A regional health service lends walking aids to people who tire on slopes and stairs but can still stand and balance. It wants a powered hip exoskeleton: a frame worn at the waist that pushes each thigh forward and back in step with the wearer. It will buy 1,000 a year by open tender. Each unit passes from one borrower to the next, so a clinic must refit it in minutes, wash what touches the body and replace worn parts. Borrowers use it outdoors, sit down in it and may meet rain. If it is off or flat, they must still be able to walk home.

| Need | Target or limit |
|---|---|
| Assistance at each hip axis, in the push of each stride | 18 N m |
| Leg speed to follow | 700°/s |
| Hip swing | 20° back, 110° forward |
| Leg spread | 25° out, 10° in |
| Unpowered | leg swings freely |
| Mass with battery | 3.0 kg |
| Use per charge | 2 h; battery under 100 Wh, changed without tools |
| Overall width at the widest setting, standing | 650 mm |
| Depth behind the wearer's back, in use | 80 mm |
| Wearers | 150 to 185 cm tall; waist 750 to 1,000 mm; hips 340 to 390 mm broad; thigh 440 to 540 mm round |
| Hip joint to knee, shortest wearer | 370 mm |
| Weather | splashing rain (IPX4), 0 to 30 °C |
| Surfaces against the body | 43 °C at most |
| Emergency stop | either hand; still safe after one broken wire (ISO 13482) |
| Washing | belt, harness and cuffs come off with one hand tool |
| Works cost | €1,300 |

---

**What the thigh feels**

The shortest wearer has 370 mm from hip to knee. I put the cuff's middle 304 mm below the hip axis, so its lower edge ends at 346 mm, above that knee, and the leg needs no length adjustment. The push is then 18 / 0.304 = 59 N. It comes back to the waist through whatever carries the hip drive, and the reaction reverses between the sides in every stride. That sizes the frame more than the weight does.

**Where the motor goes**

Motors in a back box would keep the hips slim. But 18 N m on a pulley of 30 mm radius is 600 N in a cable, and its friction would drag on the leg when the power is off. I put a flat motor on each hip axis instead.

The speed and torque targets leave a narrow window for the gearing. A bought frameless motor of 70 mm gives 0.75 N m rated. With 90 % efficiency, 18 N m needs a ratio of at least 18 / (0.75 × 0.9) = 26.7. Near the end of a charge the pack gives 18 V. Wound for 3,400 rpm at 21.6 V, the motor would then reach 2,833 rpm or 17,000°/s, and 700°/s at the leg would allow only 24. So I order it wound for 4,400 rpm: at 18 V that is 3,667 rpm or 22,000°/s, which allows at most 31. For the same torque it draws 4,400 / 3,400 = 1.29 times the current, 12.3 A at rated torque and 21 A at the peak. Driver and leads are chosen for that, and the motor's connector bears 15 A, or 30 A for a minute. Strain-wave gears usually start higher and resist being driven backward. One planetary stage in a 78-tooth ring would need a sun of three teeth. Two stages of 18, 30 and 78 teeth give 5.33 each, 28.4 together. At module 0.5 both share one ring, whose upper part reaches into the stator's 48 mm bore, so the first stage takes no width of its own.

The second stage has four planets on a 12 mm radius: 18 / (0.012 × 4) = 375 N on each pin. They run on needles. The first stage needs three, on ball bearings. Suns and planets are hobbed from 16MnCr5 and case-hardened. The ring is broached from steel already hardened and tempered, so no quench distorts its teeth. There is no brake, because the leg must stay free.

The cuff sits 131 mm inboard of the output bearing, so 59 N also tilts it with 7.7 N m. On a 35.5 mm roller circle that is about 430 N, plus the push. A slim crossed roller bearing, 30 × 41 × 5 and rated 1.9 kN, takes both in 5 mm of width.

**Letting the leg spread**

A free hinge 46 mm under the hip axis lets the leg go 30° out and 15° in. The output link is milled from titanium, Ti-6Al-4V. In 7075-T6 its neck would see an estimated 109 to 118 MPa, against 120 MPa under anodising, and its slot has under 1 mm to spare for a thicker one. The titanium bears about 400 MPa and, unlike most strong steels, leaves the encoder magnet's field alone. The link's two lugs are joined by a solid bridge, because the same inboard cuff twists them against each other. A hollow steel pin turns in lined bushes. Below it a strut curls round to the front of the thigh, where a swivel of 15° each way keeps the cuff flat on the leg.

**Carrying the reaction round the waist**

Each pod hangs on a curved arm that slides sideways in the back frame. The worst twist comes with the leg 40° forward, when leg and arm lie in line: 59 N × (304 + 216) mm = 31 N m. A round arm held by friction would need 3.3 kN at its surface, or about 11 kN of clamping from two sides at a friction of 0.15. No hand lever gives that. So the arm ends in a 19 mm square shank, which carries the twist by its shape, and a cam lever only holds the width. The slide is 25 mm a side, with 47 mm of shank still guided when fully out.

Between the two clamps, a 3 mm back plate alone would twist by about 6° at 31 N m. A 22 mm square tube with a 1.5 mm wall would twist by about 0.7° in 7075-T6, but the edges of its holes and slits would see an estimated 120 to 130 MPa, against 120 MPa under anodising. So the tube is of 17-4PH stainless steel, which bears about 400 MPa and twists by about 0.25°. It runs from clamp to clamp, and the plate with its circuit board stays flat.

For arms and struts I weigh carbon fibre against hollow investment castings in A356. Carbon is lighter. It also means hand lay-up and bonded metal ends on 2,000 arms a year, and the €1,300 rules against it. A casting brings seat, bulkheads, bosses and shank in one piece, and one arm pattern serves both sides. The foundry must heat-treat to T6. The shank gets a conversion coat, so that rain doesn't corrode it in the steel tube. The slide rubs this thin coat, so the rain test must be done with worn shanks too. At the drive's 30 N m peak the shank sees 51 N m. With an estimated torsion modulus of 1,040 mm³ over the stop flats, that is √3 × 51,000 / 1,040 = 85 MPa, against 185 MPa yield in T6. Fatigue is closer: each stride's 31 N m gives 52 MPa, and cast A356-T6 bears roughly 60 MPa, less at the square ends of the stop flats. That notch must be worked out, and the ends rounded or the flats made shallower if it governs.

**The box on the back**

Two hours at an average of 32 W is 64 Wh, and six 18650 cells of 3.0 Ah in series hold 65 Wh. In two layers of three they make a pack 43 mm deep, and belt, pad, plate and cover bring the total to 72 mm. The pack slides in from below and latches with a sprung tongue, with a finger well on each side to pull it out.

**Processes at a thousand a year**

Box, pod covers and battery case are moulded in PC-ABS, with draft and walls under 2 mm. The pod cover is symmetrical, so one tool makes both sides. The housings are mirror images, 1,000 of each. Two die-casting tools would be spread over too few, so they are milled from 6061, which also leads the motor's heat away. Cloth, foam and rubber sheet are die cut, the plate is laser cut. Motors, bearings, connectors and buckles are bought.

**Wires, rain and the stop**

A power pair and a five-core signal lead run inside each arm. The power plug, 5.2 × 10.2 mm, just passes the shank's 12 mm bore. A bow of cable in the arm's flare gives the slack for the slide. The driver board sits beside its motor, so no wire crosses the driven joint.

The box's rim squeezes a 1.5 mm foam gasket to 1 mm, and the box is open only below. Each pod has a lip seal on the output link, a cover that laps over the housing's rim, and a drain in the driver's bay. Two keys sit on each pod's front edge. The upper one is the stop, and it stands higher so that a finger finds it. Both stops are normally closed, in one loop that holds the main power transistor on. A broken core therefore acts like a press.

**Building and lending**

Gear stages and motor are built aside, then stacked in the housing. The link follows from the body side, then arm, driver, keys and covers. The arms slide into the tube before the box is closed. Legs, harness and battery come last. For washing, a 2.5 mm hex key frees four belt screws and two at each cuff. Four strap loops slip off through slits in their bars.

**Check against the brief**

- Torque: 0.75 × 28.4 × 0.9 = 19.2 N m, to be tested. It is a rating for each stride's push; thermistors lower it if held. With the thigh level, the device's own leg takes less than 1 N m of it and leaves the wearer more than 18 N m, but only if the assumed 90 % holds; if not, the motor must be stronger.
- Speed: 22,000 / 28.4 = 775°/s without load at 18 V, near the end of a charge. That leaves a tenth for what load takes off; to be tested under load. The full 18 N m isn't available at 700°/s: it would take 220 W, and each driver draws at most 7 A × 18 V = 126 W. The buyer must say how much push is needed there.
- Swing: met, about 25° back and 130° forward, on rubber pads.
- Spread: met, 30° out and 15° in, the latter with the other leg ahead or behind; side by side the cuffs touch first.
- Free leg unpowered: expected from the low ratio; drag to be tested.
- Mass: missed. My sum is about 3.6 kg. The steel tube and the titanium links make up about 0.16 kg more of it than aluminium ones would, and I don't trade their strength for weight. The cast arms and struts are a price of the cost limit, but all four weigh only about 0.5 kg, so carbon alone could not save the 0.6 kg. A question for the buyer: may it weigh this much?
- Running time: to be tested. The 32 W is an estimate, and 65 Wh leaves nothing for cold or aged cells; they may need more than 3.0 Ah. Battery: met, 65 Wh, no tools.
- Width: met, 567 mm with both arms out. Depth: met, 72 mm.
- Hips: 386 to 436 mm between the pods at the hip axis, but the arms leave only about 351 to 401 mm some 70 mm higher and 60 mm further back; to be tried on people. Hip to knee: met, 346 mm.
- Height, waist and thigh: laid out for a waist of 700 to 1,100 mm and thighs of 420 to 570 mm. The yoke moves 150 mm and each shoulder strap 200 mm. To be tried on people.
- Rain, 43 °C and the emergency stop to ISO 13482: to be tested. The driver lowers the torque to stay under 43 °C, so what remains of it on a 30 °C day must be worked out.
- Washing: met; the small pad bonded below the belt is wiped.
- Refitting in minutes and sitting down: not shown; to be timed in a clinic and tried on chairs.
- Cost: not costed; this must be done before any tool is ordered. Castings, the shared arm and pod cover, milled housings and the bought motor serve it; the titanium links and the steel tube add to it.

Three weak spots remain. If the link's neck, the cross tube or an arm's shank broke in mid-stride, it could bring the wearer down. Their stresses are estimates, so all three must pass a fatigue test. Neither link nor tube takes a further pocket or engraving at the neck or near the tube's holes and slits. A strut pushed sideways at the cuff should yield from about 280 N, so a fall could bend one. A bent casting may crack beside the thigh, so each strut needs a tough sleeve that holds the pieces, proved by breaking one. The push bends the strut most at the socket's jaws, so the sleeve must hold a break there too; how it passes the jaws is still to be worked out. A thicker strut would only pass the fall on: 280 N × 0.304 m = 85 N m already puts about 4.8 kN on the output bearing, rated 1.9 kN, so after a fall the clinic must check both. And the castings depend on the foundry's T6; each batch needs a hardness check.

The model that follows has no sleeves on its struts yet. Next come:

1. Tube, link and arm shank: test them for fatigue. Struts: sleeve them and break one. Release waits for both.
2. Leg speed and torque: measure them under load at 18 V. Release waits for this too.
3. Mass, push at 700°/s and cost: get the buyer's answers on the first two and work out the third before any tool is ordered.

design.py (build123d, millimetres) builds the pieces and their assembly, and ends with product, the parts list, where each made piece names the folder of its shop programs. Its other words: bodies: what moves as one, the first standing still; joins: how the copies of a body hold; joints: a tree, each at 0 in the pose drawn; after: joints that move first; holds_by: the pair that keeps a setting, or hand, or load; stops: copies that meet at the end of a range; couples: gears, screws, belts and cables; cables: drawn only; order: each copy with the way it comes from, and how far; show: about six seconds of the product at work; stands: false if it is held, hung or bolted down; mounted: what a wall, door or bench holds; comes_out: pulls right out; slings: cloth or cord fast to two bodies; in_place: wound, tied or threaded where it sits; limbs: a latch, tab or flap that bends as part of its piece; yearly: how many are made in a year; spec: the ratings, loads, sizes and flows of such a product; drives: what moves each axis; tools: tool points with their payload; tolerances: datums, sizes and fits that matter, by piece. Part 1 of 5:

FILE: design.py
"""Powered hip exoskeleton, 18 N m: lumbar box, two sliding arms, two hip pods, hinged struts, cuffs, belt and harness."""
import math
from bisect import bisect
from functools import cache
from itertools import accumulate

from build123d import *


# ---------------------------------------------------------------- skeleton (x right, y forward, z up)
HIP_Z = 346  # height of the hip axis
POD_X = 200  # the pod's own z = 0 lies this far from the middle
POD_LEAN = 40
ARM_REACH = 216  # hip axis to width slide
ARM_ROOT_X = 97  # the arm's shoulder meets its clamp
WIDTH_TRAVEL = 25
HINGE_DROP, HINGE_OUT = 46, 13  # abduction hinge below the hip axis, and outboard of the pod's zero
SWIVEL_Y, SWIVEL_Z = 122, 42  # thigh plate swivel
CUFF_X, CUFF_Y = 83, 27
BOX_Y = -122  # rear face of the chassis
HIP_RANGE = (-25, 130)
RATED_TORQUE = 18  # N m at each hip
ABDUCTION_RANGE = (-15, 30)
SWIVEL_SWING = 15


def sin(degrees):
    return math.sin(math.radians(degrees))


def cos(degrees):
    return math.cos(math.radians(degrees))


def tan(degrees):
    return math.tan(math.radians(degrees))


def polar(radius, degrees):
    return radius * cos(degrees), radius * sin(degrees)


ARM_Z = HIP_Z + ARM_REACH * cos(POD_LEAN)
ARM_DEPTH = BOX_Y + ARM_REACH * sin(POD_LEAN)  # slide axis off the chassis
HINGE_X, HINGE_Z = POD_X + HINGE_OUT, HIP_Z - HINGE_DROP
BASE = (Align.CENTER, Align.CENTER, Align.MIN)
HANDS = (1, -1)  # right, left
DRAFT, SHUT_OFF = 1, 3.5  # mouldings: their walls, and the edges of windows, where steel shuts on steel
INSIDE_R, RIB_ROOT_R, DOME_RIM_R = 0.75, 0.5, 0.9  # their inside corners
PRESS, PLAY, BOND = 0.02, 0.04, 0.05  # on a shaft's diameter; a glue line
PIN_FIT, RING_FIT = 0.02, 0.01  # seats of bought pins and bearing rings are this much under
LEAD_IN = 0.4  # chamfer at the mouth of a seat
CLEAR = {2: 2.4, 2.5: 2.9, 3: 3.4, 4: 4.5, 5: 5.5, 6: 6.6}  # clearance holes
SINK = {3: 6.8, 4: 9}  # countersinks

# ---------------------------------------------------------------- hip pod (x toward the arm, z outward along the hip axis)
POD_R = 39  # round end, about the hip axis
POD_TIP = 107
POD_SHAPE = [(POD_TIP, 18, 8), (74, POD_R, 40), (-POD_R, POD_R, POD_R)]
POD_INNER, POD_SEAM, BAND_X = 1, 19, 18.5  # faces of the housing's band, which ends at the link's slot
COVER_WALL, COVER_BLEND = 1.6, 3.5
COVER_SHOULDER, COVER_CROWN, COVER_DOME = 42, 58, 182  # the bevel starts, top of the dome, its radius
FACET_Z, FACET_SLOPE = 22.2, 29  # the flat that runs down to the arm
RELIEF = [(70, 16, 2), (61, 24, 2), (41, 14, 6), (-3, 25, 2), (-13, 19, 1.5), (23, 8, 5)]  # raised cross on the dome
RELIEF_HIGH, BADGE_X, BADGE_R, BADGE_HIGH = 1, 80, 14, 1.5
TRIM_Z, TRIM_WIDE, TRIM_THICK, TRIM_END, TRIM_RIDGE = 32.5, 16, 1.5, 24, 5  # red band; its points reach x = TRIM_END
HUB_COVER = [(29.5, 38, 2), (18, 38, 4), (9, 27, 8), (-27, 27, 27)]
HUB_COVER_Z, HUB_WALL = -7, 1.7
KEY_X, KEY_Z, KEY_BLOCK, KEY_WALL, KEY_BLEND = 46, 22, (40, 21, 7), 1.5, 2.4  # on the pod's front edge
KEYS, KEY_SIZE, KEY_PROUD = [(-8, 3), (8, 3)], (10, 6), (2, 3.5)  # the upper key is the stop, and stands higher for a finger to find
KEY_SCREWS, KEY_LEAD_Y, KEY_NOTCH = [(-13, -6), (13, -6)], -4.5, 3.4
EAR_Y, EAR_BAR_Z, EAR_THICK, EAR_SLOT = 4, 425, 3, (19, 3.6)  # strap ear, in the product's frame
BAR_SLIT = 2.2  # the strap bars are slit, so that a sewn loop slips on and off
STOP_OVER, STOP_REACH = (4, 2.3), (23, 36.5)  # rear and front: the link meets a pad, and metal so many degrees on; both faces end under the hub cover
STOP_PAD, STOP_PAD_AT, STOP_PAD_PROUD = (7, 4, 6), (17, 28), 1
FINGER_GAP, NUB_REACH, NUB_WIDE, NUB_TOP = 12, 34, 3.5, 9  # outside the hub cover the housing and its nub stand a finger clear of the link

# ---------------------------------------------------------------- inside of the housing
DRUM_R, DRUM_Z, DECK_Z, LIP_Z = 30, 8, 16, 21  # the cover laps over the lip all round, and the bay drains at its lowest corner
LIP_IN, HOUSING_WALL, BAY_X, BAY_FLOOR, SHELF_Z = 1.8, 3, 28, 3.5, 7.5
SHELF = (39, 20, 79)  # from x, from y, to x
SIDE_SCREWS, TIP_SCREW = [(24, 32.5), (24, -32.5)], (88, 0)  # hold the covers
ARM_SCREW_Y, ARM_DOWEL, ARM_DOWEL_HOLE = 15, (3, 8), 3.02
DRAIN, HUB_PEG, THRUST_RING = (2, 31.5, 4.6), (5.5, 2), (31, 34.6)  # diameter, x and z; diameter and height; inside and outside
HUB_GAP, TAIL_WAY, TAIL_WALL = 0.4, 6.1, 1.3  # greased gap between the link's hub and the housing; half the room for the encoder's tail, and its walls
LEAD_SEAL, LEAD_SEAL_X, LEAD_SEAL_Z, LEAD_HOLE = (9.4, 4.1, 3.4), 28, 2.2, 1.4  # plugs the encoder lead's channel; where it starts, and the height of its hole
DRUM_SLOTS, DRUM_SLOT_R, DRUM_SLOT_WIDE, DRUM_SLOT_FLOOR = [(51, 75), (105, 135), (225, 255), (285, 309)], 25.5, 5, 10  # they lighten the drum between its bolts
GUARD_R, GUARD_FOOT, GUARD_SLOT = 36.6, 27, (1.6, 50.4)  # a wall in the cover keeps the leads off the rotor; its slot's width and end
DRIVER_SHAPE, DRIVER_Z = [(82, 25, 2), (68, 33, 6), (39, 33, 2)], 8
DRIVER_SCREWS = [(x, way * y) for x, y in ((43, 29), (74.5, 24.5)) for way in (1, -1)]
DRIVER_POWER_PLUG, DRIVER_MOTOR_PLUG, DRIVER_KEY_PLUG, DRIVER_HEAT_PLUG = (65, 4), (45, -10), (42.5, 20.7), (66, 14.4)
DRIVER_SIGNAL_PLUGS, DRIVER_ARM_PLUG = [(42.5, 1.5), (42.5, 10.8)], (75, 10)  # output encoder, motor encoder
ENCODER_SHAPE, ENCODER_SCREWS, ENCODER_PLUG = [(24.5, 5.5, 1), (9, 5.5, 2), (4, 12, 2), (-6, 12, 3)], [(0, 8.5), (0, -8.5)], (21, 0)
OUTPUT_ENCODER_Z, MOTOR_ENCODER_Z = -1.8, 52  # backs of the two boards
BOARD, THIN_BOARD, MOTOR_PITCH, POWER_PITCH, PLUG_PIN = 1.6, 1, 3.5, 5, 1.8  # MR30 and XT30: pitches and the holes for their pins
ARM_PINS = ["CAN_H", "CAN_L", "WAKE", "STOP_IN", "STOP_OUT"]  # the five cores of an arm's signal lead
KEY_PINS = ["WAKE", "STOP_IN", "STOP_OUT", "GND", "GREEN", "RED"]
MOTOR_PLUG, POWER_PLUG = (5.2, 12.9, 20), (5.2, 10.2, 20)  # mated
SIGNAL_PLUG, KEY_PLUG, HEAT_PLUG, SENSOR_PLUG = (3, 7, 6), (3, 8, 6), (3, 4, 6), (6, 7, 2.9)
ARM_PLUG = (4.25, 9.5, 7.3)  # JST GH: the arm's lead and the encoders' SH plugs don't fit each other's sockets

# ---------------------------------------------------------------- hip drive: two planetary stages inside the stator
MODULE, SUN_TEETH, PLANET_TEETH, BACKLASH = 0.5, 18, 30, 0.04
RING_TEETH = SUN_TEETH + 2 * PLANET_TEETH
STAGE = 1 + RING_TEETH / SUN_TEETH  # 5.33 each, 28.4 in all
ORBIT = MODULE * (SUN_TEETH + PLANET_TEETH) / 2
FAST_PLANETS, SLOW_PLANETS, PLANET_PIN = 3, 4, 4
OUTPUT_BEARING, SEAL = (30, 41, 5), (32, 38, 3)  # bore, outside, width
ROTOR_BEARING, PLANET_BEARING, NEEDLE_BEARING, PILOT_BEARING = (6, 10, 3), (4, 9, 4), (4, 8, 8), (3, 7, 3)
OUTPUT_Z, RING_Z, CASE_Z, CARRIER_TOP, SLOW_Z, WEB_Z, WEB_TOP, FAST_Z, RING_TOP = 11.5, 16.5, 18, 18, 18.5, 27.2, 30.7, 31, 35.3
PINCH = 0.1  # the output bearing's outer ring stands this far out of its seat, so the ring gear clamps it; heat paste fills the gap round it
THRUST_WASHER, SLOW_PIN = (4.1, 12, 0.5), 20  # a hardened washer on each side of a slow planet; the pin's length
SLOW_PIN_Z, SLOW_PIN_GAP = WEB_Z - 0.15 - SLOW_PIN, 0.05  # the pins are pressed in to a gauge, and end just over flat floors in the link
ROTOR_BEARING_Z, HUB_Z, MAGNET_Z = 35.8, 41.8, 46.5
RING_D, CASE_D, CASE_TOP, CASE_BOLT_R, CASE_BOLTS, CASE_DOWELS, CASE_DOWEL = 44, 58, 22, 26, range(30, 360, 60), (0, 180), 2.5
STATOR, STATOR_Z, ROTOR, ROTOR_Z = (48, 64, 8), 27, (67.4, 70, 12.5), 26.5
MOTOR_SLOTS, MOTOR_POLES, AIR_GAP = 24, 28, 0.4
CARRIER_PILOT, HUB_SEAT, HUB_FLAT, MAGNET = 12, 5, 1.7, (6, 2.5)  # a flat on the first sun drives the rotor's bell
CASE_DOWEL_HOLE, DOWEL_POSITION = 2.52, 0.02  # ring gear and gear case slip over the housing's dowels, as the housing does over the arm's; all their holes are held to this position
LINK_PIN_HOLE, PIN_POSITION = 4.05, 0.03  # the pilot centres the link; the slow pins slip into it, and both rings of holes are held to this position
FAST_PIN, PIN_BOSS = PLANET_PIN - 0.02, 5.4  # h8: the first stage's bearings slip onto their pins, down to a boss
SPLINE = (8.5, 9.2)  # the second sun's teeth run on, shortened, through the first carrier: bore and outside

# ---------------------------------------------------------------- output link (x down the leg) and hinge socket (x outboard, z up from the pin)
LINK_Z, LINK_TOP, LINK_HUB, LINK_FLANK = 1.6, 7.2, 17.5, 72
LUG_BACK = 140  # the way that the lugs' backs face; their slope runs on between them as a bridge
LUG_R, LUG_INNER, LUG_OUTER, KNUCKLE_R = 7.5, 8.3, 15, 7
BEAK_R, BEAK_REACH = 2.5, 8  # the lugs' points end the abduction
BUSH, FLANGED_BUSH, HINGE_BORE = (8, 10, 8), (15, 1, 7.5), 5  # the flange's diameter and thickness, and the whole length
HINGE_PIN, KNUCKLE_BORE = BUSH[0] - 0.03, 7.94  # the pin turns in the lugs' bushes and is pressed into the knuckle, which is reamed 5/16 inch
WAVE_GAP = 0.55  # end play of hinge and swivel, taken up by wave washers
CIRCLIP, CIRCLIP_GROOVE, CIRCLIP_PLAY = (0.8, 1.5, 3.2, 2.4, 1.2, 1.8), (7.6, 0.9), 0.1  # DIN 471, 8 x 0.8: thickness, back, the lugs' height and width, their holes and gap
WAVE_WASHER = (8.2, 14, 0.5)  # the room that its waves fill
KNUCKLE_HALF = LUG_INNER - FLANGED_BUSH[1] - 0.08
SOCKET_BACK, SOCKET_FRONT, SOCKET_SHOULDER, SOCKET_NECK, SOCKET_END = -10, 9, -5.5, -13, -42
JAW_THICK, JAW_SCREWS = 4.5, [(-7, 9), (7, 9)]  # from the middle of the clamped length
STRUT_DOWEL, STRUT_DOWEL_Y = (4, 12), 8  # two of them are pressed into the strut and key it to the socket
DOWEL_HOLE, DOWEL_SLOT = 4.02, (5, 4.04)  # in the socket one finds a hole, the other a slot that points at it
STRUT_THICK, STRUT_WIDE = 11, 26

# ---------------------------------------------------------------- arm: x, z of the pod, then cross line, half width, half height, fullness, wall
ARM_BEND_R, ARM_BEND_Z, ARM_ROOT_Z, ARM_HALF = 36, -97, ARM_ROOT_X - POD_X, 10.5
ARM_ROWS = [(ARM_REACH, ARM_ROOT_Z - 4, 0, ARM_HALF, ARM_HALF, 3.5, 3.6),
            *((ARM_REACH - ARM_BEND_R * (1 - cos(a)), ARM_BEND_Z + ARM_BEND_R * sin(a), a, ARM_HALF, ARM_HALF, 3.5, wall) for a, wall in ((0, 3.3), (15, 2.7), (30, 2.3), (45, 2.3))),
            (195, -63, 55, ARM_HALF, ARM_HALF, 3.5, 2.1), (178, -51, 59, ARM_HALF, ARM_HALF, 3.5, 2), (150, -34, 62, ARM_HALF, 11, 3.5, 1.9), (128, -22, 68, 11.5, 13, 3.5, 1.8),
            (110, -12, 80, 15, 18, 3.5, 1.7), (95, -4, 90, 20.5, 26, 3.5, 1.7), (76, 2, 90, 24, 36, 3.5, 1.5), (55, 2, 90, 21, 38.5, 3.5, 1.5), (26, 2, 90, 12, 38.5, 3.5, 1.7)]
ARM_END, ARM_WALL, SEAT_END = 30, 1.5, POD_TIP + 0.8
SQUARE, SHANK_PLAY, SHANK_R, SHANK_ROOT, SHANK_END, SHANK_BORE = 19, 0.06, 4, 3, 22, 12  # the arm runs out by a fillet into a square shank, whose bore passes the plugs
STOP_X, STOP_FLAT, STOP_SCREW = 71, 8.9, (4, 10)  # a screw's tip runs 0.75 over a milled flat on the shank's corner, whose two ends stop the slide
BULKHEADS, ARM_BOSS, TIP_SEAT = (46, 80), (8, 11), (6.5, -20)  # x; diameter and depth; the tip screw's well and its floor

# ---------------------------------------------------------------- strut: x, z, y, then cross line, twist, thickness, width, fullness, wall
STRUT_TOP, STRUT_TIP = HINGE_Z + SOCKET_NECK - 0.3, CUFF_X + 17
STRUT_ROWS = [(HINGE_X, 264, 0, 0, 0, 10.6, 25.6, 5, 2), (HINGE_X, 252, 0, 0, 0, 10.6, 25.6, 5, 2), (HINGE_X, 232, 1, -1, 2, 11, 26, 4, 1.9),
              (211, 200, 7, -5, 7, 11, 26, 3, 1.8), (205, 160, 22, -11, 14, 11, 26, 3, 1.5), (195, 122, 44, -17, 22, 11, 26, 3, 1.3), (182, 86, 70, -24, 32, 11, 26, 3, 1.3),
              (165, 59, 92, -42, 50, 11, 27, 3, 1.3), (144, 45, 110, -70, 75, 12, 28, 3, 1.3), (126, SWIVEL_Z, 120, -90, 90, 14, 26, 2.6, 1.3),
              (113, SWIVEL_Z, SWIVEL_Y, -90, 90, 16, 18, 2.2, 1.5), (STRUT_TIP - 4, SWIVEL_Z, SWIVEL_Y, -90, 90, 16, 16, 2.1, 1.5)]
TANG_END, TANG_R, TANG_CORE, TIP_CORE = HINGE_Z + SOCKET_END - 1, 2, 7, 6  # the core comes out through both ends
SWIVEL_SEAT, SWIVEL_SCREW = 17, 8  # the pin's depth in the strut, and its cross screw
BARREL_R, BARREL_HALF, BARREL_FOOT, BARREL_FLANGE, BARREL_SCREW = 8, STRUT_TIP - CUFF_X - WAVE_GAP, 9, 3, 13
SWIVEL_STOP = (3, 10, 7)  # a hardened dowel: diameter, length, reach from the axis
PLATE_HALF, PLATE_HIGH, PLATE_WALL, PLATE_SEAM = 42, 60, 3, (6, 1.5)  # its rim is thin enough to be sewn through

# ---------------------------------------------------------------- lumbar box (x right, y up, z off the chassis)
BOX_BOTTOM, BOX_TOP, BOX_WALL, BOX_BLEND = 397, 556, 1.8, 12
BOX_PLAN = [(70, -2), (69, 27, 40), (42, 62)]  # seen from above
BOX_FACE = [(403, 59), (505, 53, 80), (554.5, 25, 3)]  # seen from the side
BOX_SIDE = [(BOX_BOTTOM, -2), (398.5, 54), *BOX_FACE, (BOX_TOP, -2)]
BOX_REAR = [(70.5, BOX_BOTTOM - 0.5, 15), (70.5, BOX_TOP + 5)]  # seen from behind
BOX_SCOOP = [(76, 450), (110, 450), (110, 570), (66, 570), (54, 498, 12)]  # room for the clamps
WING_HIGH = 15
WINGS = [(68, 452), (99, 484, 30), (99, BOX_TOP, 34)]
MOUND, MOUND_HIGH, MOUND_SLANT, MOUND_BLEND = [(48, 503), (77.5, 464.5, 16), (97, 485.5, 20), (97, 520), (48, 520)], 30, 35, 4  # each wing rises to its clamp, under the lever's handle
RECESS_DEEP, RECESS_SLANT = 2.2, 42
LOWER_RECESS = [(50, 390), (15, 477, 14)]  # outlines of their rims
UPPER_RECESS = [(11, 509, 9), (35, 568)]
FEET = [(43, 47), (-43, 47)]  # x, z
CHASSIS_THICK, CHASSIS_BOTTOM = 3, 394
DIAGONAL_BAR, DIAGONAL_RISE, DIAGONAL_WIDE, EAR_OPEN_X = (87, 426), 30, 28, 72  # the ear is open from its bar to the box
CLAMP_X, CLAMP_HIGH, CLAMP_ROUND, CLAMP_SLIT, STUD_Y = 82, 33, 2, 1.2, 22
CLAMP_HALF = ARM_ROOT_X - CLAMP_X
TUNNEL = [(20, -3), (17, CLAMP_HIGH + 1.5, 12)]  # the cover arches over the cross tube
CREASES = [(69, 460, WING_HIGH), (64, 477, WING_HIGH), (62, 542, WING_HIGH), (70, ARM_Z + TUNNEL[0][0], WING_HIGH), (59, ARM_Z + TUNNEL[0][0], WING_HIGH + 4),
           (57, 491.5, WING_HIGH + 0.5), (20, 535, 33.5), (30, 434, 55)]  # points beside the roots of wing, arch and mound and the floors of both recesses, which are rounded
CLAMP_SHAPE = [(CLAMP_HALF, -20, 12), (CLAMP_HALF, 31, 12)]
CLAMP_POCKET, CLAMP_POCKET_DEEP, CLAMP_TAPPED = (-12.5, 10.5, 12.5, 17.3), 8.5, 9.5
TUBE, TUBE_R, TUBE_PLAY, TUBE_HALF = 22, 4, 0.1, ARM_ROOT_X - SHANK_ROOT  # square tube from clamp to clamp
TUBE_FLATS = 0.03  # plus or minus, where the clamps grip them
TUBE_SLIT, TUBE_SLIT_Z, TUBE_SLIT_X, TUBE_PAD_X, TUBE_RELIEF = 3, -7, 78, 85, 0.15  # the slits end well inside the clamps, which take the twist past them
TUBE_STOCK, TUBE_BOSS, TUBE_HOLE, GROMMET = 26, 14, 13, 11  # its wall keeps the stock's thickness round the cables' hole
STUD_Z, STUD_LONG, STUD_FOOT, STUD_THREAD, STUD_SLOT = 6.3, 40, 24, 12, (1, 1.4)
CLAMP_SCREWS = [(x, y) for x in (-8, 8) for y in (-13, 24)]
CAM_R, CAM_THROW, CAM_PAST, CAM_PIN, CAM_WASHER, LEVER_OPEN = 7, 1, 10, 8, (5.3, 16, 1.5), 100
LEVER_PLAN, LEVER_EYE = [(5, -58, 6), (11.5, -41, 30), (10, -24, 30), (10, 9)], [(0, -56, 2.2), (6, -41, 22), (0, -26, 2.2)]
LEVER_WIDE, LEVER_FORK = 20, [(2.7, -6, 2.6), (2.7, 18)]

# ---------------------------------------------------------------- inside of the box
COVER_SCREWS = [(way * x, y) for x, y in ((58, 426), (42, 545)) for way in (1, -1)]
BELT_SCREW_X, BELT_ROWS, BELT_STRIP = 43, (467, 535), (14, 82, 2)  # a strip under each pair of screws clamps the belt
BELT_SCREWS = [(way * BELT_SCREW_X, y) for y in BELT_ROWS for way in (1, -1)]
CLINCH_HOLE, STAND_OFF_HOLE, LINER = 5.4, 4.2, (4.5, 0.25)  # the liner's lap and thickness
RIM_Z, BOX_GASKET, BOX_GASKET_WIDE = 1, 1.5, 4  # the cover stands on its bosses, and its rim squeezes the foam by a third
CLAMP_PLAY, BAY_WALL, TUBE_SEAL, TUBE_SEAL_SQUEEZE, TUBE_SEAL_FOOT = 0.9, 1.6, 4, 0.8, 0.6  # a wall shuts each clamp's bay off, and a foam collar seals the tube in it
MAIN_Y, MAIN_Z = 470, 3
MAIN_SHAPE = [(20, MAIN_Y + 10.5, 2), (20, MAIN_Y, 1), (54, MAIN_Y, 3), (54, MAIN_Y + 35, 3)]  # round the contact block, below the cross tube
MAIN_SCREWS = [(way * x, MAIN_Y + y) for x, y in ((24.5, 4), (41, 31)) for way in (1, -1)]
MAIN_POWER_PLUGS = [(9, MAIN_Y + 15), (-9, MAIN_Y + 15), (-28, MAIN_Y + 12)]  # right arm, left arm, battery
MAIN_SIGNAL_PLUGS = [(7, MAIN_Y + 22.5), (-7, MAIN_Y + 22.5)]
BATTERY, BATTERY_DEEP, BATTERY_WALL, BATTERY_PLAY = (-36.4, CHASSIS_BOTTOM, 36.4, 468), 44, 1.8, 0.3
CELL_D, CELL_LONG, CELL_PITCH, CELL_Y, CELL_Z = 18.4, 65, 18.6, 406.5, 14.2
GUARD_Y, CONTACT_Z, GUARD_PLAY = 456, 8, 0.05
CRADLE_X, CARD_RIB_X, RIB = 20, 14, 1.6  # the cells' cradles run on as card slots for the protection board; two more stand beside its socket
STRIP, PAPER, END_PAD, BALANCE_LEAD, LEAD_LANE = (10, 0.3), 0.25, 2, 0.8, 2.2  # over each end of the cells: nickel, fish paper, then the leads in a channel of the foam
LATCH_HALF, LATCH_ROOT, LATCH_THICK, LATCH_BARB_Y, LATCH_BARB, LATCH_BEND, LATCH_PLAY = 11, 422, 2.4, 403, 1.2, 5, 0.5
GRIP_X, GRIP_Y, GRIP_Z, GRIP_RIBS, BATTERY_LEAD = 53, 412, 38, (398.5, 402.5, 406.5), 1.5  # a well for a finger on each side of the battery, and the ribs that it finds there
ROOF_RIB, ROOF_RIB_END = (21, 22.6), 450  # from x to x: two of them bear on the battery's back, and end on the lower recess's floor
CUSHION, CUSHION_PLACES = (6, 18, 1.5), [(-32, 429), (32, 429)]
CONTACT_SCREWS = [(-15, 475), (15, 475)]

# ---------------------------------------------------------------- cloth
PADDED, BELT_THICK, WEBBING, PAD_THICK, HOOKS = 3, 4, 1.5, 6, 0.5  # thicknesses; hook tape sinks into the pile that it holds on
PAD_WELL = 10  # round each of the belt's screws
BELT_STEPS = [(60, 45, 101), (28, 45, 52), (50, 40, 56), (5, 50, 96)]  # from the spine forward: flat, angle, radius
BELT_END, WAIST_Z, WAIST_WIDE = 32, 496, 38
CUFF_HIGH, CUFF_R, CUFF_LEAN, CUFF_BENDS, CUFF_FLAT = 78, 69, 2.1, 10, 5.2
CUFF_GAP, CUFF_CORNER, TONGUE_HIGH = 1.6, 10, 64
YOKE = [(17, 472, 4), (17, 757, 70), (57.5, 833, 3), (24, 837, 3), (0, 812, 16)]
YOKE_BEND, YOKE_TAPE = (700, 6, 200), (12.5, 476, 551)  # height, lean, radius; half width, from and to
CHEST_X, CHEST_Y, CHEST_Z, CHEST_TURN = 189, 90, 807, 25  # where the chest strap meets the shoulder strap
CHEST_WIDE, CHEST_BUCKLE_X = 25, 12
SHOULDER_LINE = [(-355, 21, 22), (-240, 17, 22), (-150, 6, 23), (-60, -2, 29), (60, 2, 31), (150, 6, 31), (240, 22, 31), (330, 62, 31), (418, 104, 31)]  # along, across, width
SHOULDER_BENDS = [[(69, 20, -50, 90), (147, 20, -25, 125), (236, 21, -60, 90), (485, 55, -47.5, 40)], [(-47, 145, -28, 50), (-182, 244, -96.5, 30), (-327, 170, 32, 35)]]
STRAP_LOCK, STRAP_LOCK_BASE, STRAP_LOCK_BITE, STRAP_LOCK_AT = (16, 30, 7), 1.3, 0.6, 9  # inside the belt, this far from a shoulder strap's end
DIAGONAL_BENDS, POD_STRAP_LEAN, POD_STRAP_WIDE = (52, 14), 33, (17, 44)
LOOP_LEAN, LOOP_BACK, LOOP_TAIL, CHEST_TAIL = 28, 6, 10, 70  # webbing round a bar and back onto itself
WAIST_WRAP, WAIST_TAIL = 30, 42  # degrees of the belt's bends that the waist strap's sewn end and its free tail follow
WAIST_BUCKLE = dict(strap=WAIST_WIDE, wide=43.5, thick=8.5, long=71, socket=49, slots=2, slot=4, bar=4, wall=1.5, ring=7.5)
CHEST_BUCKLE = dict(strap=CHEST_WIDE, wide=31, thick=8, long=49, socket=31, slots=1, slot=3.5, bar=3.2, wall=1.4, ring=6)


# ================================================================ shared shapes
def both_sides(half):
    """A closed list of corners (x, y[, radius]), symmetric about the y axis, from those at x >= 0."""
    return [*half, *((-p[0], *p[1:]) for p in reversed(half) if p[0])]


def both_flanks(half):
    """The same, symmetric about the x axis."""
    return [*half, *((p[0], -p[1], *p[2:]) for p in reversed(half) if p[1])]


def inset(corners, by):
    """Corners (x, y[, radius]) of an anticlockwise outline, moved inward; radii follow."""
    out = []
    for before, here, after in zip([corners[-1], *corners], corners, [*corners[1:], corners[0]]):
        a, b = (Vector(here[:2]) - Vector(before[:2])).normalized(), (Vector(after[:2]) - Vector(here[:2])).normalized()
        p = Vector(here[:2]) + Vector(-a.Y - b.Y, a.X + b.X) * (by / (1 + a.dot(b)))
        out.append((p.X, p.Y, *(max(r - math.copysign(1, a.cross(b).Z) * by, 0.6) for r in here[2:])))
    return out


def outline(corners):
    """A face from corners (x, y[, radius])."""
    runs = []
    for before, here, after in zip([corners[-1], *corners], corners, [*corners[1:], corners[0]]):
        p = Vector(here[:2])
        a, b = (Vector(before[:2]) - p).normalized(), (Vector(after[:2]) - p).normalized()
        radius, half = here[2] if len(here) > 2 else 0, a.get_angle(b) / 2
        runs.append((p + a * (radius / tan(half)), p + (a + b).normalized() * (radius / sin(half) - radius), p + b * (radius / tan(half))) if radius else (p,))
    edges = []
    for run, following in zip(runs, [*runs[1:], runs[0]]):
        edges += [Edge.make_three_point_arc(*run)] if len(run) > 1 else []
        edges += [Edge.make_line(run[-1], following[0])] if (run[-1] - following[0]).length > 1e-6 else []
    face = Face(Wire(edges))
    return face if face.normal_at().Z > 0 else -face


def round_end(centre, radius, start, end):
    """Corners that outline() turns into one arc about a centre, from one direction to another."""
    count = math.ceil(abs(end - start) / 100)
    step = (end - start) / count
    return [(*(c + v for c, v in zip(centre, polar(radius / cos(step / 2), start + (k + 0.5) * step))), radius) for k in range(count)]


def moved(corners, x=0, y=0):
    return [(p[0] + x, p[1] + y, *p[2:]) for p in corners]


def eased(sketch, radius, near):
    """A sketch's face with the corners nearest some points rounded, as an end mill leaves them."""
    face = sketch.face()
    for point in near:
        face = face.fillet_2d(radius, [face.vertices().sort_by_distance(point)[0]])
    return face


def drafted(corners, z0, z1, angle=DRAFT):
    """A prism on an anticlockwise outline at z0 that leans inward on its way to z1."""
    ends = [Pos(Z=z) * outline(inset(corners, abs(z - z0) * tan(angle))).outer_wire() for z in (z0, z1)]
    return Solid.make_loft(ends, ruled=True)


def rectangle(x0, y0, x1, y1, radius=0):
    return [(x, y, radius) if radius else (x, y) for x, y in ((x0, y0), (x1, y0), (x1, y1), (x0, y1))]


def post(at, diameter, z0, z1, angle=0):
    """A round post or hole from z0 to z1, growing by the draft angle."""
    plane = Plane((*at, z0), z_dir=(0, 0, z1 - z0))
    if angle:
        return Solid.make_cone(diameter / 2, diameter / 2 + abs(z1 - z0) * tan(angle), abs(z1 - z0), plane)
    return Solid.make_cylinder(diameter / 2, abs(z1 - z0), plane)


def bore(start, way, diameter, length):
    return Solid.make_cylinder(diameter / 2, length, Plane(start, z_dir=way))


def slab(corners, z0, z1):
    return Solid.extrude(Pos(Z=z0) * outline(corners), (0, 0, z1 - z0))


def turned(profile):
    """A turned blank from its half section, as (diameter, z) corners."""
    with BuildPart() as blank:
        with BuildSketch(Plane.XZ):
            add(outline([(d / 2, *rest) for d, *rest in profile]))
        revolve(axis=Axis.Z)
    return blank.part


def sleeve(inside, outside, z0, z1, edge=0.2):
    """Half section of a plain ring or disc with broken edges."""
    rim = [(outside - 2 * edge, z0), (outside, z0 + edge), (outside, z1 - edge), (outside - 2 * edge, z1)]
    return rim + ([(inside + 2 * edge, z1), (inside, z1 - edge), (inside, z0 + edge), (inside + 2 * edge, z0)] if inside else [(0, z1), (0, z0)])


def flank(teeth, inner=False):
    """Root, pitch point and tip of an involute flank, as radius and angle from the middle of the tooth (of the gap, in a ring)."""
    pitch, way = MODULE * teeth / 2, 1 if inner else -1

    def involute(radius):
        angle = math.acos(min(pitch * cos(20) / radius, 1))
        return math.degrees(math.tan(angle) - angle)

    half = 90 / teeth + way * math.degrees(BACKLASH / 2 / pitch) + involute(pitch)
    return [(r, half - involute(r)) for r in (pitch - MODULE * (1 if inner else 1.25), pitch, pitch + MODULE * (1.25 if inner else 1))]


def toothed(teeth, inner=False):
    """The face of a spur gear with a tooth on +x, or of the room in a ring gear with a tooth on +x."""
    side, step = flank(teeth, inner), 360 / teeth
    flanks = [[polar(r, (k + inner / 2) * step + way * a) for r, a in side[::-way]] for k in range(teeth) for way in (-1, 1)]
    return Face(Wire([edge for a, b in zip(flanks, [*flanks[1:], flanks[0]]) for edge in (Edge.make_three_point_arc(*a), Edge.make_line(a[-1], b[0]))]))


# ---------------------------------------------------------------- lofted tubes
def smooth(rows, count):
    """Rows at even steps along their path, on curves that pass through the given ones and never overshoot them."""
    steps = [math.dist(a[:3], b[:3]) for a, b in zip(rows, rows[1:])]
    rates = [[(v - u) / h for u, v in zip(a, b)] for a, b, h in zip(rows, rows[1:], steps)]
    slopes = [rates[0], *([2 * p * q / (p + q) if p * q > 0 else 0 for p, q in zip(a, b)] for a, b in zip(rates, rates[1:])), rates[-1]]
    out = []
    for i in range(count):
        s, k = i * sum(steps) / (count - 1), 0
        while k < len(steps) - 1 and s > steps[k]:
            s, k = s - steps[k], k + 1
        t, h = s / steps[k], steps[k]
        out.append([(1 + 2 * t) * (1 - t) ** 2 * a + t * (1 - t) ** 2 * h * p + t * t * (3 - 2 * t) * b + t * t * (t - 1) * h * q for a, b, p, q in zip(rows[k], rows[k + 1], slopes[k], slopes[k + 1])])
    return out


def row_point(row, across, up):
    """A point in the plane of a row: x, y, z of its middle, the angle of its cross line, half width, half height, fullness, wall, shear, and how far the slant stretches it."""
    return Vector(row[0] + across * cos(row[3]), row[1] + across * sin(row[3]), row[2] + across * row[8] + up)


def row_outline(row, inside, count=14):
    """A row's rounded outline, or that of the room within its wall: two arches from top to bottom, through points at even steps."""
    half, high, fullness, wall, shear, stretch = row[4:]
    power = lambda value, exponent: math.copysign(abs(round(value, 9)) ** exponent, value)

    def point(turn):
        slope = [power(value, 2 - 2 / fullness) / size for value, size in ((sin(turn), half), (cos(turn), high))]
        inward = Vector(shear * slope[1] - slope[0], -stretch * slope[1]).normalized() * (wall * inside)
        return row_point(row, half * power(sin(turn), 2 / fullness) + inward.X, high * power(cos(turn), 2 / fullness) + stretch * inward.Y - shear * inward.X)

    def arch(start, way):
        fine = [point(start + k) for k in range(181)]
        run = [0, *accumulate((b - a).length for a, b in zip(fine, fine[1:]))]
        spots = [(bisect(run, s := run[-1] * k / count) - 1, s) for k in range(count)]
        across = (row_point(row, way, 0) - row_point(row, 0, 0)).normalized() * (run[-1] / count)
        return Edge.make_spline([*(fine[i] + (fine[i + 1] - fine[i]) * ((s - run[i]) / (run[i + 1] - run[i])) for i, s in spots), fine[-1]], [across, -across], parameters=list(range(count + 1)), scale=False)

    return Wire([arch(0, 1), arch(180, -1)])


def lofted(rows, inside=False):
    return Solid.make_loft([row_outline(row, inside) for row in rows])


# ---------------------------------------------------------------- cloth: a flat blank laid over rolled bends
def allowance(bend, thickness):
    """Flat length of a bend: (point on its middle line, heading square to that line, angle, inner radius)."""
    return math.radians(abs(bend[2])) * (bend[3] + thickness / 2)


def rolled(zone, thickness, angle, radius):
    """A flat face between x = 0 and the bend's allowance, rolled about an axis along y."""
    up, middle = math.copysign(1, angle), radius + thickness / 2
    axis, half = Vector(0, 0, thickness / 2 + up * middle), abs(angle) / 2

    def cast(p, distance):  # along the radius, onto a plane square to the middle of the bend
        turn = math.degrees(p.X / middle)
        return axis + Vector(0, p.Y, 0) + Vector(sin(turn), 0, -up * cos(turn)) * (distance / cos(turn - half))

    def image(distance):
        return Wire([Edge.make_line(cast(e @ 0, distance), cast(e @ 1, distance)) if e.geom_type == GeomType.LINE and min(abs((e % 0).X), abs((e % 0).Y)) < 1e-7
                     else Edge.make_spline([cast(e @ (k / 8), distance) for k in range(9)], parameters=list(range(9))) for e in zone.outer_wire().order_edges()])

    box = zone.bounding_box()
    drum = Plane(axis + Vector(0, box.min.Y - 1, 0), x_dir=(-sin(half), 0, up * cos(half)), z_dir=(0, 1, 0))
    tube = Solid.make_cylinder(radius + thickness, box.size.Y + 2, drum) - Solid.make_cylinder(radius, box.size.Y + 2, drum)
    return (tube & Solid.make_loft([image(radius * cos(half) * 0.8), image(radius + thickness + 1)], ruled=True)).solids()


def cut_across(faces, frame):
    """Flat faces behind and ahead of a frame's y axis."""
    sides = [frame * outline(rectangle(x, -2000, x + 2000, 2000)) for x in (-2000, 0)]
    return [[part for found in (face & side for face in faces) if found for part in found.faces()] for side in sides]


def folded(blank, thickness, *chains):
    """Cloth from its blank. Each chain of bends leads away from the part that stays flat; a positive angle rolls toward +z."""
    solids, base = [], [blank]
    for chain in chains:
        place, rest = Location(), None
        for bend in chain:
            point, heading, angle, radius = bend
            length, parts = allowance(bend, thickness), math.ceil(abs(angle) / 60)
            frame = Pos(*point) * Rot(Z=heading) * Pos(X=-length / 2)
            if rest is None:
                base, rest = cut_across(base, frame)
            else:
                flats, rest = cut_across(rest, frame)
                solids += [place * Solid.extrude(face, (0, 0, thickness)) for face in flats]
            axis = Pos(Z=thickness / 2 + math.copysign(radius + thickness / 2, angle))
            for _ in range(parts):
                zones, rest = cut_across(rest, frame * Pos(X=length / parts))
                solids += [place * frame * solid for zone in zones for solid in rolled(frame.inverse() * zone, thickness, angle / parts, radius)]
                place = place * frame * axis * Rot(Y=-angle / parts) * axis.inverse() * (frame := frame * Pos(X=length / parts)).inverse()
        solids += [place * Solid.extrude(face, (0, 0, thickness)) for face in rest]
    solids += [Solid.extrude(face, (0, 0, thickness)) for face in base]
    faces = [(face, face.center(CenterOf.MASS)) for solid in solids for face in solid.faces()]
    skin = [face for face, at in faces if sum((at - other).length < 0.01 for _, other in faces) == 1]
    return Solid(Shell(skin)).fix()


def beyond(chain, thickness):
    """Where a chain of bends takes the part of the blank that lies past them."""
    place = Location()
    for bend in chain:
        point, heading, angle, radius = bend
        frame, half, axis = Pos(*point) * Rot(Z=heading), Pos(X=-allowance(bend, thickness) / 2), Pos(Z=thickness / 2 + math.copysign(radius + thickness / 2, angle))
        place *= frame * half * axis * Rot(Y=-angle) * axis.inverse() * half * frame.inverse()
    return place


def in_line(steps, thickness, start=0.0, way=1):
    """Parallel bends along x from steps (flat before it, angle, inner radius), and where the last one ends."""
    bends = []
    for flat, angle, radius in steps:
        length = allowance((0, 0, angle, radius), thickness)
        bends.append(((way * (start + flat + length / 2), 0), 0 if way > 0 else 180, angle, radius))
        start += flat + length
    return bends, start


def loop_bends(radius, tail=LOOP_TAIL, *curve):
    """Webbing round a bar at x = 0 and back onto itself: the bends, and the length that they and the tail take. The tail may follow a curve: its start, angle and radius."""
    turn, back = radius + WEBBING / 2, LOOP_BACK + WEBBING / 2
    slope = (turn * (1 + cos(LOOP_LEAN)) - back * (1 - cos(LOOP_LEAN)) - WEBBING - BOND) / sin(LOOP_LEAN)
    lands = (turn + back) * sin(LOOP_LEAN) + slope * cos(LOOP_LEAN)
    bends, length = in_line([(0, 180 + LOOP_LEAN, radius), (slope, -LOOP_LEAN, LOOP_BACK), *((start - lands, *bend) for start, *bend in curve)], WEBBING, way=-1)
    return bends, length + tail


# ================================================================ outer forms
POD_OUTLINE = both_flanks(POD_SHAPE)
FACET = Plane((POD_TIP, 0, FACET_Z), x_dir=(cos(FACET_SLOPE), 0, -sin(FACET_SLOPE)), z_dir=(sin(FACET_SLOPE), 0, cos(FACET_SLOPE)))


def dome(lower):
    return Pos(Z=COVER_CROWN - COVER_DOME) * Rot(Y=90) * Solid.make_sphere(COVER_DOME - lower)


@cache
def pod_body(wall=0):
    """The pod cover as a solid; with a wall, the room inside it."""
    lean = (COVER_SHOULDER - POD_SEAM) * tan(DRAFT)
    levels = [(POD_SEAM - wall, wall - wall * tan(DRAFT)), (COVER_SHOULDER - 0.4 * wall, wall + lean), (COVER_SHOULDER + 20, 1.35 * wall + 18)]
    with BuildPart() as body:
        add(Solid.make_loft([Pos(Z=z) * outline(inset(POD_OUTLINE, by)).outer_wire() for z, by in levels], ruled=True))
        fillet(body.edges().filter_by(Plane.XY).group_by(Axis.Z)[1], COVER_BLEND - wall)
        add(dome(wall), mode=Mode.INTERSECT)
        if not wall:
            add(drafted(both_flanks(RELIEF), COVER_SHOULDER, COVER_CROWN + 2, 2) & dome(-RELIEF_HIGH) - dome(1))
        split(bisect_by=FACET.offset(-wall), keep=Keep.BOTTOM)
        if not wall:
            middle = (BADGE_X - POD_TIP) / cos(FACET_SLOPE)
            add(FACET * Pos(X=middle) * drafted([(*polar(BADGE_R, 180 + k * 360 / 7), 2) for k in range(7)], -0.5, BADGE_HIGH, FACET_SLOPE + 6))
    return body.part


def arm_rows():
    return smooth([(x, z, 0, *section, 0, 1) for x, z, *section in ARM_ROWS], 32)


def strut_rows(count=28):
    """The right strut's twisted bar: x as in the product, y up, z to the rear."""
    rows = smooth(STRUT_ROWS, count)
    out = []
    for k, (x, z, y, turn, twist, thick, wide, n, wall) in enumerate(rows):
        before, after = rows[max(k - 1, 0)], rows[min(k + 1, len(rows) - 1)]
        stretch = math.dist(before[:3], after[:3]) / math.dist(before[:2], after[:2])
        half = math.hypot(thick * cos(twist), wide * sin(twist)) / 2
        shear = (wide ** 2 - thick ** 2) * sin(twist) * cos(twist) / (2 * half) ** 2
        out.append((x, z, -y, turn, half, stretch * thick * wide / (4 * half), n, wall, shear, stretch))
    return out


def tunnel(wall):
    """Its ends lie in the clamps' bays."""
    arch = Solid.extrude(Plane.YZ.offset(-ARM_ROOT_X) * outline(inset(moved(both_sides(TUNNEL), ARM_Z), wall)), (2 * ARM_ROOT_X, 0, 0))
    return arch & drafted(rectangle(-CLAMP_X, BOX_BOTTOM, CLAMP_X, BOX_TOP), CLAMP_HIGH + 2, TUNNEL[0][1] - 1, -SHUT_OFF)


def wings(wall):
    """Both wings, each with its mound; with a wall, the room inside them."""
    plan, flat_top = inset(both_sides(WINGS), wall), WING_HIGH - wall
    with BuildPart() as mound:
        add(drafted(inset(MOUND, wall * (1 / cos(MOUND_SLANT) - 2 * tan(MOUND_SLANT))), flat_top - wall, MOUND_HIGH - wall, MOUND_SLANT))
        fillet(mound.faces().sort_by(Axis.Z)[-1].edges(), MOUND_BLEND - wall)
        add(drafted(plan, -2, MOUND_HIGH, SHUT_OFF), mode=Mode.INTERSECT)
    with BuildPart() as body:
        add(drafted(plan, -2, flat_top, SHUT_OFF))
        if wall:
            fillet(body.faces().sort_by(Axis.Z)[-1].edges(), INSIDE_R)
        add([mound.part, mound.part.mirror(Plane.YZ)])
    return body.part


@cache
def lumbar_body(wall=0):
    """The lumbar cover as a solid; with a wall, the room inside it."""
    def side_view(corners):
        return Solid.extrude(Plane.YZ.offset(-110) * outline(inset(corners[::-1], wall)), (220, 0, 0))

    ends = [tuple(Vector(end[:2]) * 1.2 - Vector(BOX_FACE[1][:2]) * 0.2)[:2] for end in BOX_FACE[::2]]  # the face, run on past both ends

    with BuildPart() as body:
        add(Solid.extrude(Plane.XZ.offset(-BOX_TOP - 5) * outline(inset(both_sides(BOX_PLAN), wall)), (0, BOX_BOTTOM - BOX_TOP - 10, 0)))
        add(side_view([(ends[0][0], -5), ends[0], BOX_FACE[1], ends[1], (ends[1][0], -5)]), mode=Mode.INTERSECT)
        fillet([edge for edge in body.faces().sort_by(Axis.Z)[-1].edges() if abs(edge.center().X) > 1], BOX_BLEND - wall)
        add(side_view(BOX_SIDE), mode=Mode.INTERSECT)
        add(drafted(inset(both_sides(BOX_REAR), wall), -3, 62), mode=Mode.INTERSECT)
        scoop = drafted(inset(BOX_SCOOP, -wall - 3), 62, WING_HIGH - 5, 4)
        add([scoop, scoop.mirror(Plane.YZ)], mode=Mode.SUBTRACT)
        for recess, (y0, z0, *_), (y1, z1, *_) in ((LOWER_RECESS, *BOX_FACE[:2]), (UPPER_RECESS, *BOX_FACE[1:])):
            slope = math.degrees(math.atan2(z1 - z0, y1 - y0))
            rim = [(x, (y - y0) / cos(slope), *r) for x, y, *r in both_sides(recess)]
            add(Pos(0, y0, z0) * Rot(X=slope) * drafted(inset(rim, -tan(RECESS_SLANT) - wall / cos(RECESS_SLANT)), 1, -RECESS_DEEP - wall, RECESS_SLANT), mode=Mode.SUBTRACT)
        add([wings(wall), tunnel(wall)])
        split(bisect_by=Plane.XY.offset(-wall / 4), keep=Keep.TOP)
        if not wall:
            fillet([body.edges().sort_by_distance((hand * x, y, z))[0] for x, y, z in CREASES for hand in HANDS], INSIDE_R)
    return body.part

# ================================================================ standard parts
def screw(profile, key, top):
    """A turned screw with a hexagon socket."""
    with BuildPart() as part:
        add(turned(profile))
        with BuildSketch(Plane.XY.offset(top)):
            RegularPolygon(key / 2, 6, major_radius=False)
        extrude(amount=-0.52 * key, mode=Mode.SUBTRACT)
    return part.part


def shank(d, length, start=0):
    return [(0, -length), (0.8 * d, -length), (d, 0.1 * d - length), (d, start)]


def make_cap_screw(d, length):  # ISO 4762
    head, key = {2: (3.8, 1.5), 2.5: (4.5, 2), 3: (5.5, 2.5)}[d]
    return screw([*shank(d, length), (head, 0), (head, 0.9 * d), (head - 0.2 * d, d), (0, d)], key, d)


def make_button_screw(d, length):  # ISO 7380
    head, high, key = {2.5: (4.7, 1.4, 1.5), 3: (5.7, 1.65, 2), 4: (7.6, 2.2, 2.5)}[d]
    return screw([*shank(d, length), (head, 0), (head, 0.15 * high), (0.75 * head, high, 0.5 * d), (0, high)], key, high)


def make_sunk_screw(d, length):  # ISO 10642
    return screw([*shank(d, length, -0.62 * d), (2.24 * d, 0), (0, 0)], {3: 2, 4: 2.5}[d], 0)


def make_pan_screw():  # ISO 7045, M2 x 4
    return turned([*shank(2, 4), (4, 0), (4, 1.6, 1), (0, 1.6)])


def make_dowel(d, length):  # ISO 2338, ISO 8734
    return turned(sleeve(0, d, 0, length, 0.1 * d))


def make_tube(inside, outside, z0, z1):  # inserts, stand-offs, spacers and washers
    with BuildPart() as part:
        with BuildSketch(Plane.XY.offset(z0)):
            Circle(outside / 2)
            Circle(inside / 2, mode=Mode.SUBTRACT)
        extrude(amount=z1 - z0)
    return part.part


def make_circlip():  # DIN 471, sprung into its groove; its gap lies toward -y
    (thick, back, high, wide, hole, gap), inner = CIRCLIP, CIRCLIP_GROOVE[0] / 2
    across = (gap + wide) / 2
    down = math.sqrt((inner + high - hole) ** 2 - across ** 2)
    with BuildPart() as ring:
        with BuildSketch() as flat:
            with Locations((0, 0.2 * back)):
                Circle(inner + 0.8 * back)
            with Locations((-across, -0.6 * inner), (across, -0.6 * inner)):
                Rectangle(wide, inner + high, align=(Align.CENTER, Align.MAX))
            Circle(inner + high, mode=Mode.INTERSECT)
            Circle(inner, mode=Mode.SUBTRACT)
            Rectangle(gap, inner + 2 * high, align=(Align.CENTER, Align.MAX), mode=Mode.SUBTRACT)
            fillet(flat.vertices(), 0.15 * back)
            with Locations((-across, -down), (across, -down)):
                Circle(hole / 2, mode=Mode.SUBTRACT)
        extrude(amount=thick)
    return ring.part


def make_strap_lock():
    """For 25 mm webbing, which runs along x."""
    (long, wide, high), way, grip = STRAP_LOCK, CHEST_WIDE + 0.6, STRAP_LOCK_BASE + PADDED - STRAP_LOCK_BITE
    with BuildPart() as lock:
        with BuildSketch(Plane.XZ):
            add(outline([(-long / 2, 0), (long / 2, 0), (long / 2, high, 3), (-long / 2, high, 3)]))
        extrude(amount=wide / 2, both=True)
        add(slab(rectangle(-long, -way / 2, long, way / 2), STRAP_LOCK_BASE, high), mode=Mode.SUBTRACT)
        with BuildSketch(Plane.XZ):
            add(outline([(-long / 2, high - 2), (1, high - 2), (2, grip), (4, grip), (6, high - 0.5, 1), (-long / 2, high - 0.5, 1)]))
        extrude(amount=way / 2, both=True)
    return lock.part


def make_clinch_nut():
    return turned([(4, -0.9), (CLINCH_HOLE, -0.9), (CLINCH_HOLE, 0), (7.9, 0), (7.9, 2), (4, 2)])


def make_foot(d):
    return turned([(0, -3), (d / 1.2, -3), (d, 0), (0, 0)])


def make_grommet():
    """Split, so that it goes round the cables once their plugs are through; it is then sealed with silicone."""
    inner, outer, lip = SQUARE / 2 - 0.05, TUBE_STOCK / 2 - 0.15, TUBE_HOLE + 2.4
    return turned([(GROMMET, inner - 1), (lip, inner - 1), (lip, inner), (TUBE_HOLE, inner), (TUBE_HOLE, outer), (lip + 1, outer), (lip + 1, outer + 1), (GROMMET, outer + 1, 0.8)])


def make_cell():
    return turned([(0, 0), (17.6, 0), (CELL_D, 0.5), (CELL_D, 63.3), (17.6, 63.8), (6.6, 63.8), (6.6, CELL_LONG), (0, CELL_LONG)])


def make_ball_bearing(size, outer):
    """One ring of a shielded ball bearing; the outer one carries the balls and shields."""
    inside, outside, wide = size
    parting = inside + 0.32 * (outside - inside)
    if not outer:
        return make_tube(inside, parting, 0, wide)
    race = outside - 0.25 * (outside - inside)
    return turned([(parting + 0.1, 0.3), (race, 0.3), (race, 0), (outside, 0), (outside, wide), (race, wide), (race, wide - 0.3), (parting + 0.1, wide - 0.3)])


def make_roller_bearing(outer):
    inside, outside, wide = OUTPUT_BEARING
    pitch, half, middle = (inside + outside) / 2, 1.4, wide / 2
    if outer:
        return turned([(pitch + 0.5, 0), *sleeve(0, outside, 0, wide)[:4], (pitch + 0.5, wide), (pitch + 0.5, middle + half), (pitch + 0.5 + 2 * half, middle), (pitch + 0.5, middle - half)])
    return turned([(pitch - 0.5, 0), (pitch - 0.5, middle - half), (pitch, middle - half), (pitch + 2 * half + 0.4, middle), (pitch, middle + half), (pitch - 0.5, middle + half), (pitch - 0.5, wide), *sleeve(inside, outside, 0, wide)[4:]])


def make_needle_cup(wall=0.5):
    inside, outside, wide = NEEDLE_BEARING
    return turned([(inside + 0.6, 0), (outside, 0, 0.8 * wall), (outside, wide, 0.8 * wall), (inside + 0.6, wide), (inside + 0.6, wide - wall), (outside - 2 * wall, wide - wall), (outside - 2 * wall, wall), (inside + 0.6, wall)])


def make_needles(needle=1.5, count=8):
    middle, wide = (NEEDLE_BEARING[0] + needle) / 2, NEEDLE_BEARING[2]
    with BuildPart() as needles:
        add(make_tube(2 * middle - 0.4 * needle, 2 * middle + 0.5 * needle, 0.6, wide - 0.6))  # the cage
        with BuildSketch(Plane.XY.offset(1.1)):
            with PolarLocations(middle, count):
                Circle(needle / 2 - 0.01)
        extrude(amount=wide - 2.2)
    return needles.part


def make_bush():
    inside, outside, long = BUSH
    return turned(sleeve(inside, outside, 0, long))


def make_flanged_bush():
    (inside, outside, _), (flange, thick, long) = BUSH, FLANGED_BUSH
    return turned([(inside, thick - long), (outside - 0.4, thick - long), (outside, thick - long + 0.6), (outside, 0), (flange, 0), (flange, thick), (inside, thick, 0.9 * thick)])


def make_lip_seal():
    inside, outside, wide = SEAL
    return turned([(inside + 1.2, 0), (outside - 0.6, 0), (outside, 0.3), (outside, wide), (outside - 2, wide), (outside - 2, 1), (inside + 2.4, 1), (inside + 1.4, wide - 0.4), (inside, wide - 1)])


def make_stator():
    inside, outside, stack = STATOR
    with BuildPart() as stator:
        with BuildSketch():
            Circle(outside / 2)
            Circle(inside / 2, mode=Mode.SUBTRACT)
            with PolarLocations(outside / 2, MOTOR_SLOTS, 180 / MOTOR_SLOTS):
                Rectangle(2, 1.6, mode=Mode.SUBTRACT)
        extrude(amount=stack)
        with PolarLocations((inside + outside) / 4 + 0.5, MOTOR_SLOTS), Locations((0, 0, stack / 2)):  # the coils
            Box(4.6, 6, stack + 7)
    return stator.part


def make_rotor():
    inside, outside, long = ROTOR
    with BuildPart() as rotor:
        add(make_tube(inside, outside, 0, long))
        with PolarLocations(STATOR[1] / 2 + AIR_GAP, MOTOR_POLES), Locations((0, 0, STATOR_Z - ROTOR_Z)):  # the magnets
            Box(1.5, 5.8, STATOR[2], align=(Align.MIN, Align.CENTER, Align.MIN))
    return rotor.part


def make_plug(long, wide, high):
    """A board socket with its keyed plug in it; the latch lies toward +x."""
    with BuildPart() as plug:
        Box(long, wide, high, align=BASE)
        with Locations((long / 2, 0, high / 2)):
            Box(0.12 * long, wide / 3, high / 3, align=BASE)
    return plug.part


def make_buckle_socket(strap, wide, thick, long, socket, slots, slot, bar, wall, ring):
    deep = socket - 0.6 * bar - slots * (bar + slot)  # the pocket for the prongs
    with BuildPart() as part:
        with BuildSketch():
            add(outline(rectangle(-socket, -wide / 2, 0, wide / 2, 0.1 * wide)))
            with Locations(*((-ring - 0.45 * (deep - ring), way * 0.62 * wide) for way in (1, -1))):  # bays where fingers reach the prongs
                Ellipse(0.42 * (deep - ring), 0.27 * wide, mode=Mode.SUBTRACT)
            with Locations(*((bar + slot / 2 - socket + k * (bar + slot), 0) for k in range(slots))):
                Rectangle(slot, strap + 1, mode=Mode.SUBTRACT)
        extrude(amount=thick / 2, both=True)
        with BuildSketch(Plane.XZ):  # thinner toward the strap
            add(outline(both_flanks([(0, thick / 2), (-0.7 * deep, thick / 2), (-socket, 0.22 * thick)])))
        extrude(amount=wide, both=True, mode=Mode.INTERSECT)
        with Locations((-deep / 2, 0)):
            Box(deep, 0.84 * wide, thick - 2 * wall, mode=Mode.SUBTRACT)
        with Locations((-ring - 0.43 * (deep - ring), 0)):
            Box(0.86 * (deep - ring), wide + 1, thick - 2 * wall, mode=Mode.SUBTRACT)
    return part.part


def make_buckle_plug(strap, wide, thick, long, socket, slots, slot, bar, wall, ring):
    tip, base, arm = socket - 0.6 * bar - slots * (bar + slot) - 1, long - socket, 0.42 * wide - 0.2
    with BuildPart() as part:
        with BuildSketch(Plane.XZ):
            add(outline(both_flanks([(base, 0.2 * thick), (0.2 * base, thick / 2), (0.1, thick / 2)])))
        extrude(amount=wide / 2, both=True)
        fillet(part.edges().group_by(Axis.X)[-1].filter_by(Axis.Z), 0.06 * wide)
        with BuildSketch():  # two prongs, each with a shoulder behind the socket's mouth, and the guide between them
            add(outline([(1, arm - 0.09 * wide), (1, arm), (-ring - 0.2, arm), (-ring - 0.2, wide / 2), (-(ring + tip) / 2, 0.47 * wide, 0.3 * wide), (-tip, 0.24 * wide), (-tip, 0.17 * wide), (-(ring + tip) / 2, arm - 0.09 * wide)]))
            mirror(about=Plane.XZ)
            add(outline(rectangle(1 - 0.84 * tip, -0.06 * wide, 1, 0.06 * wide)))
        extrude(amount=thick / 2 - wall - 0.2, both=True)
        with Locations(*((base - bar - slot / 2 - k * (bar + slot), 0) for k in (0, 1))):
            Box(slot, strap + 1, 2 * thick, mode=Mode.SUBTRACT)
    return part.part


# ================================================================ hip drive, at its heights in the pod
CASE_BOLT_PLACES = [polar(CASE_BOLT_R, a) for a in CASE_BOLTS]
CASE_DOWEL_PLACES = [polar(CASE_BOLT_R, a) for a in CASE_DOWELS]
SLOW_PIN_PLACES = [polar(ORBIT, k * 360 / SLOW_PLANETS) for k in range(SLOW_PLANETS)]
LINK_SCREW_PLACES = [polar(ORBIT, (k + 0.5) * 360 / SLOW_PLANETS) for k in range(SLOW_PLANETS)]
FAST_PIN_PLACES = [polar(ORBIT, k * 360 / FAST_PLANETS) for k in range(FAST_PLANETS)]
WEB_HOLES, WEB_HOLE, WEB_FLOOR = [polar(9.5, (k + 0.5) * 360 / FAST_PLANETS) for k in range(FAST_PLANETS)], 7, WEB_Z + 0.8  # blind, so that the thrust washers meet a plain face
BELL_HOLES, BELL_HOLE, BELL_RECESS = [polar(21, a) for a in range(0, 360, 60)], 12, (7.2, 16, 1.4)
SUN_D, PLANET_D, ROTOR_TOP = MODULE * (SUN_TEETH + 2), MODULE * (PLANET_TEETH + 2), ROTOR_Z + ROTOR[2]
STUB_FIT, MAGNET_SEAT, HUB_PILOT = SPLINE[1] + PRESS, MAGNET[0] + BOND, 2 * HUB_FLAT - 0.1
SLOW_PIN_SEAT, CARRIER_SEAT = PLANET_PIN - 0.01, OUTPUT_BEARING[0] - 0.03  # a light press swells the seat by 0.02, so the bearing is bonded on it

# half sections, as diameter and height, from the bottom round the outside
RING_SECTION = [(MODULE * (RING_TEETH - 2) - 0.4, RING_Z), (CASE_D - 0.6, RING_Z), (CASE_D - PLAY, RING_Z + 0.3), (CASE_D - PLAY, CASE_Z), (RING_D - PLAY, CASE_Z),
                (RING_D - PLAY, RING_TOP - 0.6), (RING_D - 0.6, RING_TOP), (MODULE * (RING_TEETH - 2) - 0.4, RING_TOP)]
